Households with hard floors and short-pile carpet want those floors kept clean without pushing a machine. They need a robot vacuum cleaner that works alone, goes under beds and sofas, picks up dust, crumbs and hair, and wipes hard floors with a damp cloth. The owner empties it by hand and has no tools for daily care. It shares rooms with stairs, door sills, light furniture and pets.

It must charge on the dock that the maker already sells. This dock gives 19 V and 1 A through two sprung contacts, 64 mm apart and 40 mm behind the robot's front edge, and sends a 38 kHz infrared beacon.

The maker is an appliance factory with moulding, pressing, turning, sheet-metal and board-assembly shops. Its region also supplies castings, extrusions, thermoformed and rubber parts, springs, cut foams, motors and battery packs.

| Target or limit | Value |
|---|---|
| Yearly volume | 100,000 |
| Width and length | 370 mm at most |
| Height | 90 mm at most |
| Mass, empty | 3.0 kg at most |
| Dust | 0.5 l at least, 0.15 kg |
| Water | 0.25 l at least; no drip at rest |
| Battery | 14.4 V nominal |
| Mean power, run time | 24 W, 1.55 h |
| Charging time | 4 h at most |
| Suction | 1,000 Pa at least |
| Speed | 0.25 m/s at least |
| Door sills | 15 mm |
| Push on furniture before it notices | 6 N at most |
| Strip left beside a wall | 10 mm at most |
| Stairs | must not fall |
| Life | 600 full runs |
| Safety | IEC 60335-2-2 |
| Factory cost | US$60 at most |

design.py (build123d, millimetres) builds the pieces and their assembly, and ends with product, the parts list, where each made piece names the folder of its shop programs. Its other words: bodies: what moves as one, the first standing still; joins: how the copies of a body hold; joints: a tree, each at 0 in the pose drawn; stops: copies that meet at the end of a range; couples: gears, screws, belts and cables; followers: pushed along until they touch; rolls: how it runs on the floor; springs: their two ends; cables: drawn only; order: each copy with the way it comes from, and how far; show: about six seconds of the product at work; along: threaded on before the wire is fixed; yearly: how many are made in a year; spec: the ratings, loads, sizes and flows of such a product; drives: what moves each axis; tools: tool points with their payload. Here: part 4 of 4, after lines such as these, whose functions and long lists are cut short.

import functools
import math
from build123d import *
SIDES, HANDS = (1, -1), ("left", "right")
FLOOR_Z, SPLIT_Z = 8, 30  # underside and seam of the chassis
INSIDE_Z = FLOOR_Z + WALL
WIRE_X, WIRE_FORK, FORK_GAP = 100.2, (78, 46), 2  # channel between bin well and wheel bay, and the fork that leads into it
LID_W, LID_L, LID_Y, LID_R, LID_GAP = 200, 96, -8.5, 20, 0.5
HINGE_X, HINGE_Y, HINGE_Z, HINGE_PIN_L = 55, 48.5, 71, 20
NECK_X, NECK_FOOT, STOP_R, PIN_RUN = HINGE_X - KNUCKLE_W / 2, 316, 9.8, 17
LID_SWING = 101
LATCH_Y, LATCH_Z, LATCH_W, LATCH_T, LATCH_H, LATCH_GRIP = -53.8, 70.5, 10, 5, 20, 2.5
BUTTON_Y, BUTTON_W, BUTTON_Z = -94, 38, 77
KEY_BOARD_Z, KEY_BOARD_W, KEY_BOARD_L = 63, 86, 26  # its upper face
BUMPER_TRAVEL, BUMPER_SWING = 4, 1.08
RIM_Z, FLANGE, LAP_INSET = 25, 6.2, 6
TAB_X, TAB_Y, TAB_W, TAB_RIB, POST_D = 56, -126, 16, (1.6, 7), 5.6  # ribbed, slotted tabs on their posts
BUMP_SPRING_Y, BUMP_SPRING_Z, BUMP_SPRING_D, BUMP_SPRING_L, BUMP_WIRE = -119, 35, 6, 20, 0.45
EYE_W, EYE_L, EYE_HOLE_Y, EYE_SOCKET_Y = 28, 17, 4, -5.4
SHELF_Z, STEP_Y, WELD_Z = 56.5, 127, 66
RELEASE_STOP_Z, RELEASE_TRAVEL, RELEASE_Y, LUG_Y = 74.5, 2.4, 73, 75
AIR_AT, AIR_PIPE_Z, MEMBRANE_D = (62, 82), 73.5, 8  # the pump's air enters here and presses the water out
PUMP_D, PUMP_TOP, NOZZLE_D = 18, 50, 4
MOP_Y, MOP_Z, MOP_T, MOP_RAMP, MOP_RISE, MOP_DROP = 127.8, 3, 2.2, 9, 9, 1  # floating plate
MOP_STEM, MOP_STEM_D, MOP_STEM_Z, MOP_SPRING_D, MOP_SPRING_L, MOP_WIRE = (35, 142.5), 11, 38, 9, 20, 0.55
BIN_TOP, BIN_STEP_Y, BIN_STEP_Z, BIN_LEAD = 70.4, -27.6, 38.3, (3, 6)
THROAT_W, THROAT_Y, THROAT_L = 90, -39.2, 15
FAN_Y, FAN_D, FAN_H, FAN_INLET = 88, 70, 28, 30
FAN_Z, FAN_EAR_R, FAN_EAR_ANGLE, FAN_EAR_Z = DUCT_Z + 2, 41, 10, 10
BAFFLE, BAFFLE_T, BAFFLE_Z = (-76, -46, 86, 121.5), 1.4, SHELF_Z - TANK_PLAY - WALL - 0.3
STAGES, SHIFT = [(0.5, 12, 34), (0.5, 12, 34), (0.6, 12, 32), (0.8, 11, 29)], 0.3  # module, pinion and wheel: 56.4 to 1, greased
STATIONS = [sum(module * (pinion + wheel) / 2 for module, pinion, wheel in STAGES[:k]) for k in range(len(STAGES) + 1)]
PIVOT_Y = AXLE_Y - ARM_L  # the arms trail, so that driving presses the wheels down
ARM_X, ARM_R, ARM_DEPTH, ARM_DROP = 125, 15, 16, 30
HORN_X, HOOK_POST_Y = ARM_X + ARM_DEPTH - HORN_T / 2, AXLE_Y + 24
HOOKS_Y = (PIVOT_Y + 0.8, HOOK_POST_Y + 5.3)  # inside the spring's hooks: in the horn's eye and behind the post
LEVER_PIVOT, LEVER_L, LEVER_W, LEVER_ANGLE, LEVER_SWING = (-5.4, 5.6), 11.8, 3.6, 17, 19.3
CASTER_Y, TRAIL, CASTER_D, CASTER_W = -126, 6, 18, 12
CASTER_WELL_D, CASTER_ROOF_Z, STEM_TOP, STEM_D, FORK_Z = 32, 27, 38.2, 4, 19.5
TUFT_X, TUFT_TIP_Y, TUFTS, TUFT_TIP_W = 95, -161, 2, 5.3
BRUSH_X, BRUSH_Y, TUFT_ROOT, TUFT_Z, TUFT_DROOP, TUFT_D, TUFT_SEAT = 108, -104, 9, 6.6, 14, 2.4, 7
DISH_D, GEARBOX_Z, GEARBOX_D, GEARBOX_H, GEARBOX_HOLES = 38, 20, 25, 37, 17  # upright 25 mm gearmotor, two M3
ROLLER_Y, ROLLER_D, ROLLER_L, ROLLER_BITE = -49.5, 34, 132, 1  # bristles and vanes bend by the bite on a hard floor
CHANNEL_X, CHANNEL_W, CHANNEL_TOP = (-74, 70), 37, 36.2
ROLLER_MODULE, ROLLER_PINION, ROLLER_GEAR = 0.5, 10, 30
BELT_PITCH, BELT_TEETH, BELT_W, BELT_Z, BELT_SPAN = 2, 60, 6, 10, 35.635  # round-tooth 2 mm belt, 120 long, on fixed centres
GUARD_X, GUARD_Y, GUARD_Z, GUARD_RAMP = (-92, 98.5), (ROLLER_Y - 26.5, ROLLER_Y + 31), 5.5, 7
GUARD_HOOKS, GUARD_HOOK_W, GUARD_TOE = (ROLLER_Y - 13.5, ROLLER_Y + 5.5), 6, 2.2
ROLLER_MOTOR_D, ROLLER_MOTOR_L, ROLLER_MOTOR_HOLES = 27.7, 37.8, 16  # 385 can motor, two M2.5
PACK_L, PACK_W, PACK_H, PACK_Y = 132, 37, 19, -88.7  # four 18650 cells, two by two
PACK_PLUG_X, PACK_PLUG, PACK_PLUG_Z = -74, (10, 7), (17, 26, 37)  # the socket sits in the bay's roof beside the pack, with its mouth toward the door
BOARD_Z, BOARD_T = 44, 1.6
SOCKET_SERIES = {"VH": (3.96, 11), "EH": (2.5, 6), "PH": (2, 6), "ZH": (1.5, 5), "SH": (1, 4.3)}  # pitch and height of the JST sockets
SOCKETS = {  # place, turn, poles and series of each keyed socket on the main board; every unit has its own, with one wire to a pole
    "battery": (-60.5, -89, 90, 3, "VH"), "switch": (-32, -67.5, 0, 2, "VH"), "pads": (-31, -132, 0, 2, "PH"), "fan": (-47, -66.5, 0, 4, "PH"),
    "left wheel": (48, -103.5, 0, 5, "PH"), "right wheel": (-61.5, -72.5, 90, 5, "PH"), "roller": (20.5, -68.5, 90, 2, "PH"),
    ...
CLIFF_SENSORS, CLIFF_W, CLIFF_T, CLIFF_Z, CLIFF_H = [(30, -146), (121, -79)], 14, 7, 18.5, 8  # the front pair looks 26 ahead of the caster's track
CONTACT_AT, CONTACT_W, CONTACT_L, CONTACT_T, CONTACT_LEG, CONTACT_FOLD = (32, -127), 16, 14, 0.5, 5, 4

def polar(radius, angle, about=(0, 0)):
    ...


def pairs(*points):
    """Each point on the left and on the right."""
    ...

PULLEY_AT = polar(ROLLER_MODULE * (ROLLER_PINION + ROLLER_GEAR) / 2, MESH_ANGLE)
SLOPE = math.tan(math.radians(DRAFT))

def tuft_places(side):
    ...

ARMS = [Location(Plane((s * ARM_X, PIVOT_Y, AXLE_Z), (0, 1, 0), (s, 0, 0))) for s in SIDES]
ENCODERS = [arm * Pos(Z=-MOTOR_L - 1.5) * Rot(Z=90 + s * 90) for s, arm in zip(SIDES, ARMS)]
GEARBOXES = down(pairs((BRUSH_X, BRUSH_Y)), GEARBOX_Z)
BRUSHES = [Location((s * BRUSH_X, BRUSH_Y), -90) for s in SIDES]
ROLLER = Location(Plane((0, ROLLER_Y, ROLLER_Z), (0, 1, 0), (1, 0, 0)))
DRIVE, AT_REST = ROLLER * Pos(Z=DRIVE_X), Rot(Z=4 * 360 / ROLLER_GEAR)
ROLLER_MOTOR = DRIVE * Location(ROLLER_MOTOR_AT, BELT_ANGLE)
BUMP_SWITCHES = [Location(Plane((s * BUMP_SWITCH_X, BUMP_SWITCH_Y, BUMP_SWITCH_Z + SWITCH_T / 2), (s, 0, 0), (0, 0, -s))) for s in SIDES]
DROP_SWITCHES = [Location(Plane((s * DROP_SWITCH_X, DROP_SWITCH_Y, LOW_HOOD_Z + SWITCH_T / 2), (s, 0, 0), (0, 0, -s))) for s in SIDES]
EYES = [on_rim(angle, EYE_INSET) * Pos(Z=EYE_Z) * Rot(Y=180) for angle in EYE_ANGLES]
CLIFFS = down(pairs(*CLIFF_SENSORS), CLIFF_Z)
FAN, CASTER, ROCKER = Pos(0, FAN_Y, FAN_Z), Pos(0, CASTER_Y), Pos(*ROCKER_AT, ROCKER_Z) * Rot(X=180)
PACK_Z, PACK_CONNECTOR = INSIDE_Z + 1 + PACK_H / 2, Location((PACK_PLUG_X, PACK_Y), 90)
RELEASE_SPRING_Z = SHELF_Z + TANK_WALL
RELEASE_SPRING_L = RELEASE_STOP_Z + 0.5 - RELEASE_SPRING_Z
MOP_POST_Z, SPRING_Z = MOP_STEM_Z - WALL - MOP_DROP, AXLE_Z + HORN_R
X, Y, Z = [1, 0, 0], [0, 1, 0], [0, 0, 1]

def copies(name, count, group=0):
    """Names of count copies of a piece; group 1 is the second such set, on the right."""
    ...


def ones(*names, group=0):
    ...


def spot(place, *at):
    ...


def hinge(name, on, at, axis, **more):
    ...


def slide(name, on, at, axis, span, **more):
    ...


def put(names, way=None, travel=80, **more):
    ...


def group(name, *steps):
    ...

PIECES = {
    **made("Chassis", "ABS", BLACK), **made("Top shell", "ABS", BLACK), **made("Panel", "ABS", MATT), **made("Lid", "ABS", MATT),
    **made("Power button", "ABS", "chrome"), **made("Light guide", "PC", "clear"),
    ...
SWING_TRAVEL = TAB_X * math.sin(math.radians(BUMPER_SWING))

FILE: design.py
BODIES = {
    "frame": ["Chassis-1"],
    "lid": ones("Lid", "Latch strike"), "latch": ones("Latch plunger"),
    "power button": ones("Power button", "Tact plunger"), "main switch": ones("Main switch rocker"),
    "bumper": [*ones("Bumper", "Sensor window", "Bumper rim"), *copies("Rim screw", 4), *copies("Infrared board", 5), *copies("Sensor shade", 5), *copies("Infrared board screw", 5)],
    "tank": [*ones("Tank", "Tank cover", "Tank button spring", "Fill plug", "Breather membrane"), *copies("Drip valve", 2),
             *copies("Mop spring", 2), *copies("Mop washer", 2), *copies("Mop screw", 2)],
    "mop": [*ones("Mop plate", "Mop cloth"), *copies("Hook tape", 3)],
    "tank button": ones("Tank button"),
    "bin": ones("Bin", "Bin cover", "HEPA filter", "Filter gasket", "Mesh filter"), "fan": ones("Fan impeller"),
    "caster": ones("Caster fork", "Caster stem", "Caster washer", "Caster pin"), "caster roller": ones("Caster roller"),
    "roller": [*ones("Roller tube", "Roller drive end", "Roller idle end", "Roller pin", "Roller gear"), *copies("Bristle strip", 2), *copies("Rubber strip", 2)],
    "roller pulley": ones("Pulley pinion"), "roller rotor": ones("Roller armature", "Motor pulley"),
}
JOINTS = [
    hinge("lid", "frame", (0, HINGE_Y, HINGE_Z), [-1, 0, 0], range=[-1.15, LID_SWING], holds_by=["Latch plunger-1", "Latch strike-1"]),  # the plunger's magnet holds the strike
    slide("latch", "frame", (0, LATCH_Y, LATCH_Z), Z, [-2.2, 3]),
    slide("power button", "frame", (0, BUTTON_Y, BUTTON_Z), [0, 0, -1], [0, 0.3], holds_by=["Tact plunger-1", "Tact switch-1"]),
    hinge("main switch", "frame", spot(ROCKER, 0, 0, 0.75), [0, -1, 0], range=[0, 22], holds_by=["Main switch rocker-1", "Main switch-1"]),
    # struck on one side, the bumper swings about the far post, and trips that side's switch alone
    slide("bumper", "frame", (0, TAB_Y, RIM_Z), Y, {"slide": [0, BUMPER_TRAVEL], "turn": [-BUMPER_SWING, BUMPER_SWING]}, type="turn-slide", about=Z, after={"bumper.slide": SWING_TRAVEL}),
    slide("tank", "frame", (0, STEP_Y, SHELF_Z), Y, [0, 110], comes_out=True, after={"tank button": RELEASE_TRAVEL}, holds_by=["Tank button-1", "Top shell-1"]),
    slide("tank button", "tank", (0, RELEASE_Y, RELEASE_STOP_Z), [0, 0, -1], [0, RELEASE_TRAVEL]),
    slide("mop", "tank", (0, MOP_STEM[1], MOP_STEM_Z), Z, [-MOP_DROP, MOP_RISE], lifted=True),
    slide("bin", "frame", (0, LID_Y, BIN_TOP), Z, [0, 75], comes_out=True, after={"lid": LID_SWING}, holds_by="hand"),  # its weight and the port gasket's friction keep it seated
    hinge("fan", "frame", (0, FAN_Y, FAN_Z + FAN_H - 7), Z),
    hinge("caster", "frame", (0, CASTER_Y, CASTER_ROOF_Z), Z), hinge("caster roller", "caster", (0, CASTER_Y + TRAIL, CASTER_D / 2), X),
    hinge("roller", "frame", spot(ROLLER), X), hinge("roller pulley", "frame", spot(DRIVE, *PULLEY_AT, BELT_Z), X), hinge("roller rotor", "frame", spot(ROLLER_MOTOR), X),
]
COUPLES = [
    {"follows": "roller pulley", "drive": "roller", "ratio": -ROLLER_GEAR / ROLLER_PINION, "between": ["Pulley pinion-1", "Roller gear-1"]},
    {"follows": "roller rotor", "drive": "roller pulley", "between": ["Motor pulley-1", "Pulley pinion-1"], "belt": "Belt-1"},
]
DRIVES = [
    {"joint": "roller", "by": ["Roller motor-1", "Roller armature-1"], "rated": 0.04, "peak": 0.12, "speed": 7500},
    {"joint": "fan", "by": ["Fan-1", "Fan impeller-1"], "rated": 0.007, "peak": 0.012, "speed": 90000},
]
STOPS = [
    *({"joint": "bumper.slide", "at": at, "between": ["Bumper rim-1", "Chassis-1"]} for at in (0, BUMPER_TRAVEL)),
    {"joint": "mop", "at": -MOP_DROP, "between": ["Mop plate-1", "Mop washer-1"]}, {"joint": "mop", "at": MOP_RISE, "between": ["Mop plate-1", "Tank-1"]},
    {"joint": "lid", "at": LID_SWING, "between": ["Lid-1", "Top shell-1"]}, {"joint": "tank button", "at": 0, "between": ["Tank button-1", "Tank cover-1"]},
]
FOLLOWERS = [{"joint": "latch", "between": ["Latch plunger-1", "Latch strike-1"], "toward": 1}]
SPRINGS = [{"copy": "Tank button spring-1", "from": ["tank", [0, RELEASE_Y, RELEASE_SPRING_Z]], "to": ["tank button", [0, RELEASE_Y, RELEASE_SPRING_Z + RELEASE_SPRING_L]]}]
JOINS = [
    ["Latch strike-1", "Lid-1", "glue"], ["Latch-1", "Top shell-1", "snap"],
    ["Tact switch-1", "Key board-1", "solder"], ["Main switch-1", "Chassis-1", "snap"],
    ["Tank cover-1", "Tank-1", "weld"], ["Fill plug-1", "Tank-1", "press"], ["Breather membrane-1", "Tank-1", "glue"],
    *([tape, "Mop plate-1", "glue"] for tape in copies("Hook tape", 3)),
    *(["Mop cloth-1", tape, "glue"] for tape in copies("Hook tape", 3)),  # the cloth's loops cling to the hooks and peel off for washing
    *([valve, "Tank-1", "press"] for valve in copies("Drip valve", 2)), ["Pump seal-1", "Pump-1", "press"],
    ["Bin cover-1", "Bin-1", "snap"], ["Throat gasket-1", "Chassis-1", "glue"], ["Port gasket-1", "Duct-1", "glue"], ["Sound pad-1", "Chassis-1", "glue"],
    ["Filter gasket-1", "HEPA filter-1", "glue"], ["Duct gasket-1", "Chassis-1", "glue"], ["Battery pad-1", "Battery door-1", "glue"],
    ["Battery socket-1", "Chassis-1", "snap"], ["Battery plug-1", "Battery socket-1", "snap"],
    ["Caster stem-1", "Caster fork-1", "press"], ["Caster pin-1", "Caster fork-1", "press"],
    *([part, "Roller tube-1", "glue"] for part in ones("Roller drive end", "Roller idle end")), ["Roller pin-1", "Roller idle end-1", "press"],
    ["Cap bush-1", "Bearing cap-1", "press"], ["Drive bush-1", "Drive case-1", "press"], ["Motor pulley-1", "Roller armature-1", "press"],
    ["Pulley pin-1", "Drive case-1", "press"], ["Roller guard-1", "Chassis-1", "snap"],
    *([part, "Chassis-1", "snap"] for part in copies("Drop sensor", 4)),
    *([part, "Chassis-1", "stake"] for part in copies("Charging pad", 2)),
]
ARM_GROUPS = []
for k, (s, hand) in enumerate(zip(SIDES, HANDS)):
    one = functools.partial(ones, group=k)
    arm_body, arm_case, housing, hub = f"{hand} arm", *ones(f"{hand.title()} gear arm", f"{hand.title()} wheel housing", f"{hand.title()} brush hub")
    gears, pins, bushes = one("First gear", "Second gear", "Third gear"), copies("Gear pin", 2, k) + one("Long gear pin"), copies("Axle bush", 2, k)
    train = [(f"{hand} rotor", *one("Motor pinion")), *((f"{hand} gear {n + 1}", gear) for n, gear in enumerate(gears)), (f"{hand} wheel", *one("Output gear"))]
    BODIES |= {arm_body: [arm_case, *one("Arm cover", "Wheel motor", "Encoder board"), *pins, *bushes, *copies("Arm screw", 4, k), *copies("Wheel motor screw", 2, k)],
               f"{hand} wheel": one("Wheel", "Tyre", "Axle", "Output gear"), f"{hand} rotor": one("Wheel armature", "Motor pinion", "Encoder magnet"),
               **{name: [gear] for name, gear in train[1:-1]},
               f"{hand} brush": [hub, *one("Brush shaft", "Hub screw", "Felt washer"), *copies("Tuft", TUFTS, k)],
               f"{hand} bump switch": [f"Microswitch lever-{k + 1}"], f"{hand} drop switch": [f"Microswitch lever-{k + 3}"]}
    JOINTS += [hinge(arm_body, "frame", spot(ARMS[k]), [-1, 0, 0], range=[0, ARM_DROP], lifted=True),
               *(hinge(name, arm_body, spot(ARMS[k], along, 0, ARM_DEPTH / 2), X) for along, (name, _) in zip(STATIONS, train)),
               hinge(f"{hand} brush", "frame", spot(GEARBOXES[k]), [0, 0, -s]),
               *(hinge(f"{hand} {name} switch", "frame", spot(places[k], *LEVER_PIVOT), [0, 0, -s], range=[-LEVER_SWING, 0]) for name, places in (("bump", BUMP_SWITCHES), ("drop", DROP_SWITCHES)))]
    COUPLES += [{"follows": fast[0], "drive": slow[0], "ratio": -large / small, "between": [fast[1], slow[1]]} for fast, slow, (_, small, large) in zip(train[-2::-1], train[::-1], STAGES[::-1])]
    DRIVES += [{"joint": f"{hand} wheel", "by": one("Wheel motor", "Wheel armature"), "rated": 0.12, "peak": 0.33, "speed": 530},
               {"joint": f"{hand} brush", "by": one("Brush gearmotor", "Brush shaft"), "rated": 0.03, "peak": 0.09, "speed": 900}]
    STOPS += [{"joint": arm_body, "at": at, "between": [arm_case, housing]} for at in (0, ARM_DROP)]
    FOLLOWERS += [{"joint": f"{hand} bump switch", "between": [f"Microswitch lever-{k + 1}", "Bumper rim-1"], "toward": 1},
                  {"joint": f"{hand} drop switch", "between": [f"Microswitch lever-{k + 3}", arm_case], "toward": 1}]
    SPRINGS += [{"copy": f"Wheel spring-{k + 1}", "from": ["frame", [s * HORN_X, HOOKS_Y[1], SPRING_Z]], "to": [arm_body, [s * HORN_X, HOOKS_Y[0], SPRING_Z]]},
                {"copy": f"Bumper spring-{k + 1}", "from": ["bumper", [s * TAB_X, BUMP_SPRING_Y, BUMP_SPRING_Z]], "to": ["frame", [s * TAB_X, BUMP_SPRING_Y + BUMP_SPRING_L, BUMP_SPRING_Z]]},
                {"copy": f"Mop spring-{k + 1}", "from": ["mop", [*pairs(MOP_STEM)[k], MOP_STEM_Z]], "to": ["tank", [*pairs(MOP_STEM)[k], MOP_STEM_Z + MOP_SPRING_L]]}]
    JOINS += [[bushes[0], arm_case, "press"], [bushes[1], *one("Arm cover"), "press"], [*one("Encoder board", "Wheel motor"), "solder"],
              [*one("Motor pinion", "Wheel armature"), "press"], [*one("Encoder magnet", "Wheel armature"), "glue"], *([*one(part, "Axle"), "press"] for part in ("Output gear", "Wheel")),
              [*one("Tyre", "Wheel"), "press"],  # the tyre is stretched over the rim and its lugs
              *([part, hub, "glue"] for part in copies("Tuft", TUFTS, k))]
    outboard, inboard = [s, 0, 0], [-s, 0, 0]
    ARM_GROUPS += [
        group(f"{hand} motor", put(one("Wheel motor", "Wheel armature")), put(one("Encoder board"), inboard), put(one("Encoder magnet"), inboard)),
        group(f"{hand} axle", put(one("Axle")), put(one("Output gear"), outboard)),
        group(f"{hand} wheel", put(one("Wheel")), put(one("Tyre"), inboard)),
        group(f"{hand} cover", put(one("Arm cover")), put(bushes[1], inboard)),
        group(f"{hand} arm", put(arm_case), put(bushes[0], inboard), put(pins, outboard), put(f"@{hand} motor", inboard), put(copies("Wheel motor screw", 2, k), outboard),
              *(put(part, outboard) for part in (one("Motor pinion"), gears[0], f"@{hand} axle", gears[2], gears[1], f"@{hand} cover")),
              put(copies("Arm screw", 4, k), outboard), put(f"@{hand} wheel", inboard)),
        group(f"{hand} brush", put(hub),
              *(put(part, list(Vector(spot(BRUSHES[k] * place, 1)) - Vector(spot(BRUSHES[k] * place))), 20) for part, place in zip(copies("Tuft", TUFTS, k), tuft_places(s))))]

BELOW, BEYOND = [0, 0, -1], [-1, 0, 0]
ORDER = [
    *ARM_GROUPS,
    group("caster", put("Caster fork-1"), put("Caster roller-1", BELOW), put("Caster pin-1", X), put("Caster washer-1", Z)),
    group("roller drive", put("Drive case-1"), put(ones("Drive bush", "Pulley pin"), X), put(ones("Roller motor", "Roller armature"), BEYOND), put(copies("Roller motor screw", 2), X),
          put("Roller gear-1", X), put("Pulley pinion-1", X), put("Belt-1", X), put("Motor pulley-1", X), put("Drive cover-1", X), put(copies("Drive cover screw", 3), X)),
    group("cap", put("Bearing cap-1"), put("Cap bush-1", X)),
    group("roller", put("Roller tube-1"), put(copies("Bristle strip", 2) + copies("Rubber strip", 2), X, 140), put("Roller drive end-1", X), put("Roller idle end-1", BEYOND),
          put("Roller pin-1", BEYOND), put("@cap", BEYOND)),
    group("guard", put("Roller guard-1"), put("Squeegee-1", Z)),
    group("duct", put("Duct-1"), put("Port gasket-1", [0, -1, 0]), put("Fan jacket-1", Z)),
    group("bumper", put("Bumper-1"), put(copies("Infrared board", 5), BELOW), put(copies("Sensor shade", 5), BELOW), put(copies("Infrared board screw", 5), BELOW),
          put("Sensor window-1", BELOW), put("Bumper rim-1", BELOW), put(copies("Rim screw", 4), BELOW)),
    group("lid", put("Lid-1"), put("Latch strike-1", BELOW)),
    group("keys", put("Key board-1"), put(ones("Tact switch", "Tact plunger"), Z)),
    group("top", put("Top shell-1"), put(ones("Latch", "Latch plunger"), Z), put("@keys", BELOW), put(copies("Key board screw", 2), BELOW),
          put("@lid", path=[[0, 0, 0.55], [0, -29, 0], [0, 0, 40]]), *(put(f"Hinge pin-{k + 1}", path=[[-s * PIN_RUN, 0, 0], [0, 0, 20]]) for k, s in enumerate(SIDES)),
          put(ones("Power button", "Light guide"), Z), put("Panel-1", Z), put(copies("Panel screw", 8), BELOW)),
    group("filter", put("HEPA filter-1"), put("Filter gasket-1", [0, 1, -SLOPE])),
    group("door", put("Battery door-1"), put("Battery pad-1", Z)),
    group("bin", put("Bin-1"), put("@filter", [0, SLOPE, 1]), put("Mesh filter-1", [0, SLOPE, 1]), put("Bin cover-1", Z)),
    group("tank", put("Tank-1"), put("Tank button spring-1", Z), put("Tank button-1", Z), put("Tank cover-1", Z), put(copies("Drip valve", 2), BELOW),
          put(copies("Mop spring", 2), BELOW), put("Mop plate-1", BELOW), put(copies("Mop washer", 2), BELOW), put(copies("Mop screw", 2), BELOW),
          put(copies("Hook tape", 3), BELOW), put("Mop cloth-1", BELOW), put(ones("Fill plug", "Breather membrane"), BELOW)),
    group("robot", put("Chassis-1"), put(copies("Charging pad", 2), BELOW), put(copies("Drop sensor", 4), Z), put(ones("Main switch", "Main switch rocker"), BELOW),
          put("@caster", BELOW), put("Caster stem-1", Z), *(put(ones("Microswitch", "Microswitch lever", group=k), Z) for k in (0, 1)), put(copies("Microswitch screw", 2), Z),
          *(put(ones("Brush gearmotor", "Brush shaft", group=k), Z) for k in (0, 1)), put(copies("Gearmotor screw", 4), BELOW),
          put("@roller drive", Z), put(copies("Drive screw", 2), Z), put(ones("Throat gasket", "Duct gasket", "Sound pad"), Z), put("Battery socket-1", Z),
          put("@duct", Z), put(copies("Duct screw", 2), Z), put(ones("Fan", "Fan impeller"), Z), put(copies("Fan screw", 2), Z), put("Pump-1", Z), put("Pump seal-1", Z),
          put("@left arm", Z), put("@right arm", Z), put(ones("Left wheel housing", "Right wheel housing"), Z), put(copies("Housing screw", 6), Z),
          *(put(ones("Microswitch", "Microswitch lever", group=k), Z) for k in (2, 3)), put(copies("Wheel spring", 2), Z),
          put("@bumper", Z), put(copies("Tab washer", 2), Z), put(copies("Tab screw", 2), Z), put(copies("Bumper spring", 2), Z),
          put("Main board-1", path=[[0, 0, 18], [0, 8, 0], [0, 0, 50]]), put(copies("Board screw", 4), Z), put("@bin", Z),
          put("@top", Z), put(copies("Case screw", 6), BELOW), put("Battery-1", BELOW), put("Battery plug-1", BELOW), put("@door", BELOW), put(copies("Door screw", 2), BELOW),
          put("@roller", path=[[-4.4, 0, 0], [0, 0, -50]]), put("@guard", path=[[-GUARD_TOE - 0.4, 0, 0], [0, 0, -40]], turn={"at": [GUARD_X[1], ROLLER_Y, FLOOR_Z], "axis": [0, -1, 0], "angle": 8}),
          put(copies("Felt washer", 2), BELOW), put("@left brush", BELOW), put("@right brush", BELOW), put(copies("Hub screw", 2), BELOW)),
    # it is the tank that is pushed into the robot, and its hook's ramp ducks under the shell's wall
    put("@tank"), put("@robot", [0, -1, 0], 110, aside={"Tank button-1": [0, 0, -RELEASE_TRAVEL]}),
]


# Electrics
# Battery rail, 14.4 V (16.8 V full), 1.7 A mean and 5 A at most: pack, plug and socket in the bay, 5 A fuse, main switch. The main switch cuts every drive; there is no emergency stop.
# Charging rail, 19 V 1 A from the dock: two pads, socket "pads", diode, and a BQ24650 that charges at 1 A to 16.8 V by itself, takes less if the dock's voltage sags, precharges a flat pack and reads its thermistor.
# Logic rail, 3.3 V 0.5 A: a step-down converter fed through diodes by pack or dock, for controller, gyroscope, radio, lamps and sensors.
# Wheel motors, held to 0.47 A for the gears' sake: a DRV8871 bridge each; their Hall encoders share the wheel lead.
# Roller motor, cut off at 2 A, and both brush motors, cut off at 0.3 A: low-side MOSFETs with shunts and free-wheel diodes; each brush has a resettable fuse too.
# The right brush's wires are crossed, so that both sweep inward. The pump, 0.1 A, has a low-side MOSFET and is pulsed only while the robot drives.
# The controller pulses all six brushed motors down to their 12 V.
# Fan, 1 A: its own driver, with speed command and speed signal in the lead "fan".
# The controller knows carpet by the roller's current. There it slows the roller, and the fan as far as 1,000 Pa allows, until the mean is 24 W.
# Bump and wheel-drop switches, drop sensors, infrared boards and key board: inputs of the controller, each by its own socket. The drop sensors' emitters are pulsed.
def lead(d, colour, *points, on="frame"):
    """A cable through points; a fourth entry names another body that carries the point."""
    places = [Vector(*p[:3]) for p in points]
    ways = [(b - a).normalized() for a, b in zip(places, places[1:])]
    ways = [ways[0], *((a + b).normalized() for a, b in zip(ways, ways[1:])), ways[-1]]
    return {"d": d, "finish": f"{colour} plastic", "through": [[p[3] if len(p) > 3 else on, list(at), list(way)] for p, at, way in zip(points, places, ways)]}


def plugs(name):
    """The last two points of each wire: down into its pole of a socket on the main board."""
    x, y, turn, poles, series = SOCKETS[name]
    pitch, rise = SOCKET_SERIES[series]
    return [[(*polar((k - (poles - 1) / 2) * pitch, turn, (x, y)), BOARD_Z + BOARD_T + z) for z in (rise, 0)] for k in range(poles)]


def loom(starts, way, ends, d=0.9):
    """Wires from their terminals, one above the other along a way, to their far ends."""
    colours, line = ("red", "black", "yellow", "white", "blue", "green"), [Vector(*p[:3]) for p in (starts[0][-1], *way, ends[0][0])]
    ups = [(b - a).cross(Vector(Z)).cross(b - a).normalized() * (d + 0.05) for a, b in zip(line, line[2:])]
    return [lead(d, colours[k], *start, *((*(at + rise * ((len(starts) - 1) / 2 - k)), *p[3:]) for p, at, rise in zip(way, line[1:], ups)), *end)
            for k, (start, end) in enumerate(zip(starts, ends))]


def mirrored(side, *points):
    return [(side * x, *rest) for x, *rest in points]


def wire_channel(side, z):
    """The way forward from the rear: through the fork, along the covered channel and under the wheel motor."""
    x, y = WIRE_FORK
    return mirrored(side, (x - 7, y, z), (x - 3, y, z), (x + 3, y, z), (x + 7, y, z), (WIRE_X - 4, 36, z), *((WIRE_X, along, z) for along in (22, 14, PIVOT_Y + 6, PIVOT_Y)))


def tags(place, points, way, *body):
    """The first two points of each wire that leaves a part."""
    return [[(*spot(place, *at), *body), (*spot(place, *(Vector(at) + Vector(way))), *body)] for at in points]


def row(count, pitch, x=0, y=0, z=0):
    return [(x + (k - (count - 1) / 2) * pitch, y, z) for k in range(count)]


def switch_tags(place, side):
    """Normally open and common; the wires leave upward."""
    return tags(place, [(x, -4, -side * 0.6) for x in (0, -5.08)], (0, 0, -side * 2))


EYE_TAGS = [tags(place, row(4, 1, 0, EYE_SOCKET_Y, BOARD_T), (0, 0, SOCKET_SERIES["SH"][1]), "bumper") for place in EYES]  # supply, earth, emit and echo
OVER_DRIVE = [(96.5, -62, 46), (96.5, -72, 57), (90, -83, 66)]
CABLES = [
    # the pack's lead lies in a loop beside it, long enough to pull the plug before the pack
    *(lead(1.4, colour, (-PACK_L / 2, PACK_Y + 13, 23 + 1.5 * k), (PACK_PLUG_X - 1.5 * k, PACK_Y + 14, 18), (PACK_PLUG_X - 1.5 * k, PACK_Y + 8, 11.6),
           (PACK_PLUG_X - k, PACK_Y + 3 * k + 2, 12.6), (PACK_PLUG_X, PACK_Y + 3 * k, PACK_PLUG_Z[0])) for k, colour in zip((-1, 0, 1), ("red", "yellow", "black"))),
    *(lead(1.6, colour, *start, ((start[0][0] + end[0][0]) / 2, end[0][1], 63.4), *end)
      for colour, start, end in zip(("red", "yellow", "black"), tags(PACK_CONNECTOR, row(3, 3, z=PACK_PLUG_Z[2]), (0, 0, 19.6)), plugs("battery"))),
    *loom(tags(FAN * Rot(Z=225), [(FAN_D / 2, 0, z) for z in (24, 22.8, 21.6, 20.4)], (3, 0, 0)),
          [(-38, 57, 43), (-53, 53, 31), (-62, 48, 20), *wire_channel(-1, 16.6), (-99, -44, 22.5), (-95, -52, 33), (-88, -61, 46), (-72, -63.5, 59), (-54, -66, 60)], plugs("fan"), 1.1),
    *loom(tags(ROCKER, [(0, 0, -16.5), (5, 0, -16.5)], (0, 0, -5)),
          [(-61, 63, 41), (-58, 54, 33), (-59, 49, 20), (-64, 46, 13.5), *wire_channel(-1, 12.4), (-99.5, -44, 17.5), (-97, -53, 26), (-92, -63, 42), (-80, -66, 60), (-62, -65, 66), (-41, -66, 65)],
          plugs("switch"), 1.6),
    *loom(tags(Pos(*AIR_AT), row(2, 2, 0, -PUMP_D / 2, 28), (0, -3, 0)),
          [(62, 60, 24), (64, 50, 17), *wire_channel(1, 15), (99.5, -46, 20), (98.5, -58, 34), (98, -76, 52), (94, -92, 62), (78, -100, 62), (56, -108, 58), (42, -107, 57)], plugs("pump")),
    *loom(tags(ENCODERS[0], row(5, 1.5, 0, -8.6, -6), (0, 0, -0.5), "left arm"),
          [(83.5, -41, 42), (87, -50, 43), (94, -55, 43.5), *OVER_DRIVE, (74, -92, 66), (56, -98, 63), (49, -102, 57.5)], plugs("left wheel")),
    *loom(tags(ENCODERS[1], row(5, 1.5, 0, -8.6, -6), (0, 0, -0.5), "right arm"),
          [(-83.5, -41, 42), (-86, -50, 42), (-85, -61, 45), (-78, -70, 54), (-68, -72.5, 58)], plugs("right wheel")[::-1]),
    *loom(tags(ROLLER_MOTOR, [(s * ROLLER_MOTOR_D / 3, 0, -ROLLER_MOTOR_L - 4) for s in SIDES], (0, 0, -0.5)), [(25.5, -79, 53), (22, -72, 57)], plugs("roller")[::-1], 1.1),
    *(lead(1.1, "red" if s > 0 else "black", (s * (CONTACT_AT[0] - 5.5), CONTACT_AT[1], INSIDE_Z + CONTACT_T), (s * 26, -127.5, 24), *([(17, -133, 35), (-10, -135, 37)] if s > 0 else [(-26, -131, 34)]),
           (-28 - s, -139, 40), (-30 - s, -142, 48), (-31 - s, -138, 56), *end) for s, end in zip(SIDES, plugs("pads"))),
    # this loop lets the top shell be lifted before its plug is pulled
    *loom(tags(Pos(), row(6, 1, SOCKETS["keys"][0], BUTTON_Y + 11.3, KEY_BOARD_Z)[::-1], (0, 2.7, 2)),
          [(-7, -74, 65.5), (15, -75, 65.5), (40, -75, 65.5), (47, -69, 65.5), (40, -63, 65), (10, -63, 62), (-5, -64, 59)], plugs("keys"), 0.7),
    *loom(EYE_TAGS[2], [(4, -142, 50.5, "bumper"), (10, -140, 53), (11, -136.5, 58), (4, -133.5, 57)], plugs("eye 3"), 0.7),
]
for k, (s, hand) in enumerate(zip(SIDES, HANDS)):
    on_side = functools.partial(mirrored, s)
    CABLES += [
        *loom(tags(GEARBOXES[k], [(0, s * e * GEARBOX_D / 3, GEARBOX_H + 3) for e in SIDES], (0, 0, 1)), on_side((98, BRUSH_Y, 64), (86, -104.8, 61), (76, -104.8, 57.5)), plugs(f"{hand} brush"), 1.1),
        *loom(switch_tags(BUMP_SWITCHES[k], s), on_side((123, -65, 44), (115, -81, 60), (104, -99, 67), (88, -107, 64.5), (76, -113, 60.5), (72.5, -119, 57)), plugs(f"{hand} bump")),
        *loom(switch_tags(DROP_SWITCHES[k], s),
              on_side((130, -7, 61), (129.5, -15, 61), (123, -36, 56), (113, -58, 55), (111, -72, 59), (101, -86, 65), (86, -97, 65), (68, -101, 59)), plugs(f"{hand} drop")),
        *loom(tags(CLIFFS[k], row(3, 1, z=CLIFF_H), (0, 0, 4)), on_side((35, -144.5, 42), (41, -141.5, 52), (45, -137, 55.5)), plugs(f"{hand} front cliff")),
        *loom(tags(CLIFFS[k + 2], row(3, 1, z=CLIFF_H), (0, 0, 4)), on_side((117, -82, 46), (109, -87, 59), (97, -97, 61.5), (84, -108, 58), (76, -113, 56)), plugs(f"{hand} side cliff")),
        *loom(EYE_TAGS[2 + s], on_side((82, -129, 51, "bumper"), (76, -130, 54), (66, -129, 59), (45, -127, 58), (20, -126, 57), (11, -129, 55)), plugs(f"eye {3 + s}"), 0.7),
        *loom(EYE_TAGS[2 + 2 * s], on_side((126, -84, 51, "bumper"), (121, -88, 55), (116, -96, 64), (102, -105, 68), (82, -107, 67.5), (62, -115, 63), (40, -124, 61), (23, -130, 56)),
              plugs(f"eye {3 + 2 * s}"), 0.7),
    ]


product = {
    "name": "Robot floor vacuum",
    "yearly": 100000,
    "pieces": PIECES, "bodies": BODIES, "joins": JOINS, "joints": JOINTS, "stops": STOPS, "couples": COUPLES, "followers": FOLLOWERS,
    "springs": SPRINGS, "drives": DRIVES, "cables": CABLES, "order": ORDER,
    "rolls": {"along": [0, -1, 0], "wheels": [["left wheel", "Tyre-1"], ["right wheel", "Tyre-2"], ["caster roller", "Caster roller-1"]]},
    "tools": [{"on": "Bin-1", "at": [0, LID_Y, 40], "payload_kg": 0.15}],  # a full bin of dust
    "show": [
        {"move": {"power button": 0.3}, "seconds": 0.3},
        {"move": {"power button": 0, "roll": 250, "left brush": 720, "right brush": 720, "roller": 2160, "fan": 3600}, "seconds": 2, "steady": True},
        {"move": {"bumper.slide": BUMPER_TRAVEL}, "seconds": 0.3},
        {"move": {"bumper.slide": 0, "roll": 120, "caster": 180, "left brush": 1080, "right brush": 1080, "roller": 3240, "fan": 5400}, "seconds": 1, "steady": True},
        {"move": {"lid": LID_SWING}, "seconds": 1},
        {"move": {"bin": 70, "tank button": RELEASE_TRAVEL}, "seconds": 0.8},
        {"move": {"tank": 70}, "seconds": 0.8},
    ],
    "spec": {"size": [330, 330, 78], "grams": 2400,
             "volts": 14.4, "watts": 24, "run_hours": 1.55,
             "flows": [{"of": "air", "in": [0, THROAT_Y, CHANNEL_TOP - 1], "out": [(BAFFLE[0] + BAFFLE[1]) / 2, BAFFLE[2] + 4.5, FLOOR_Z + 1]}]},
}
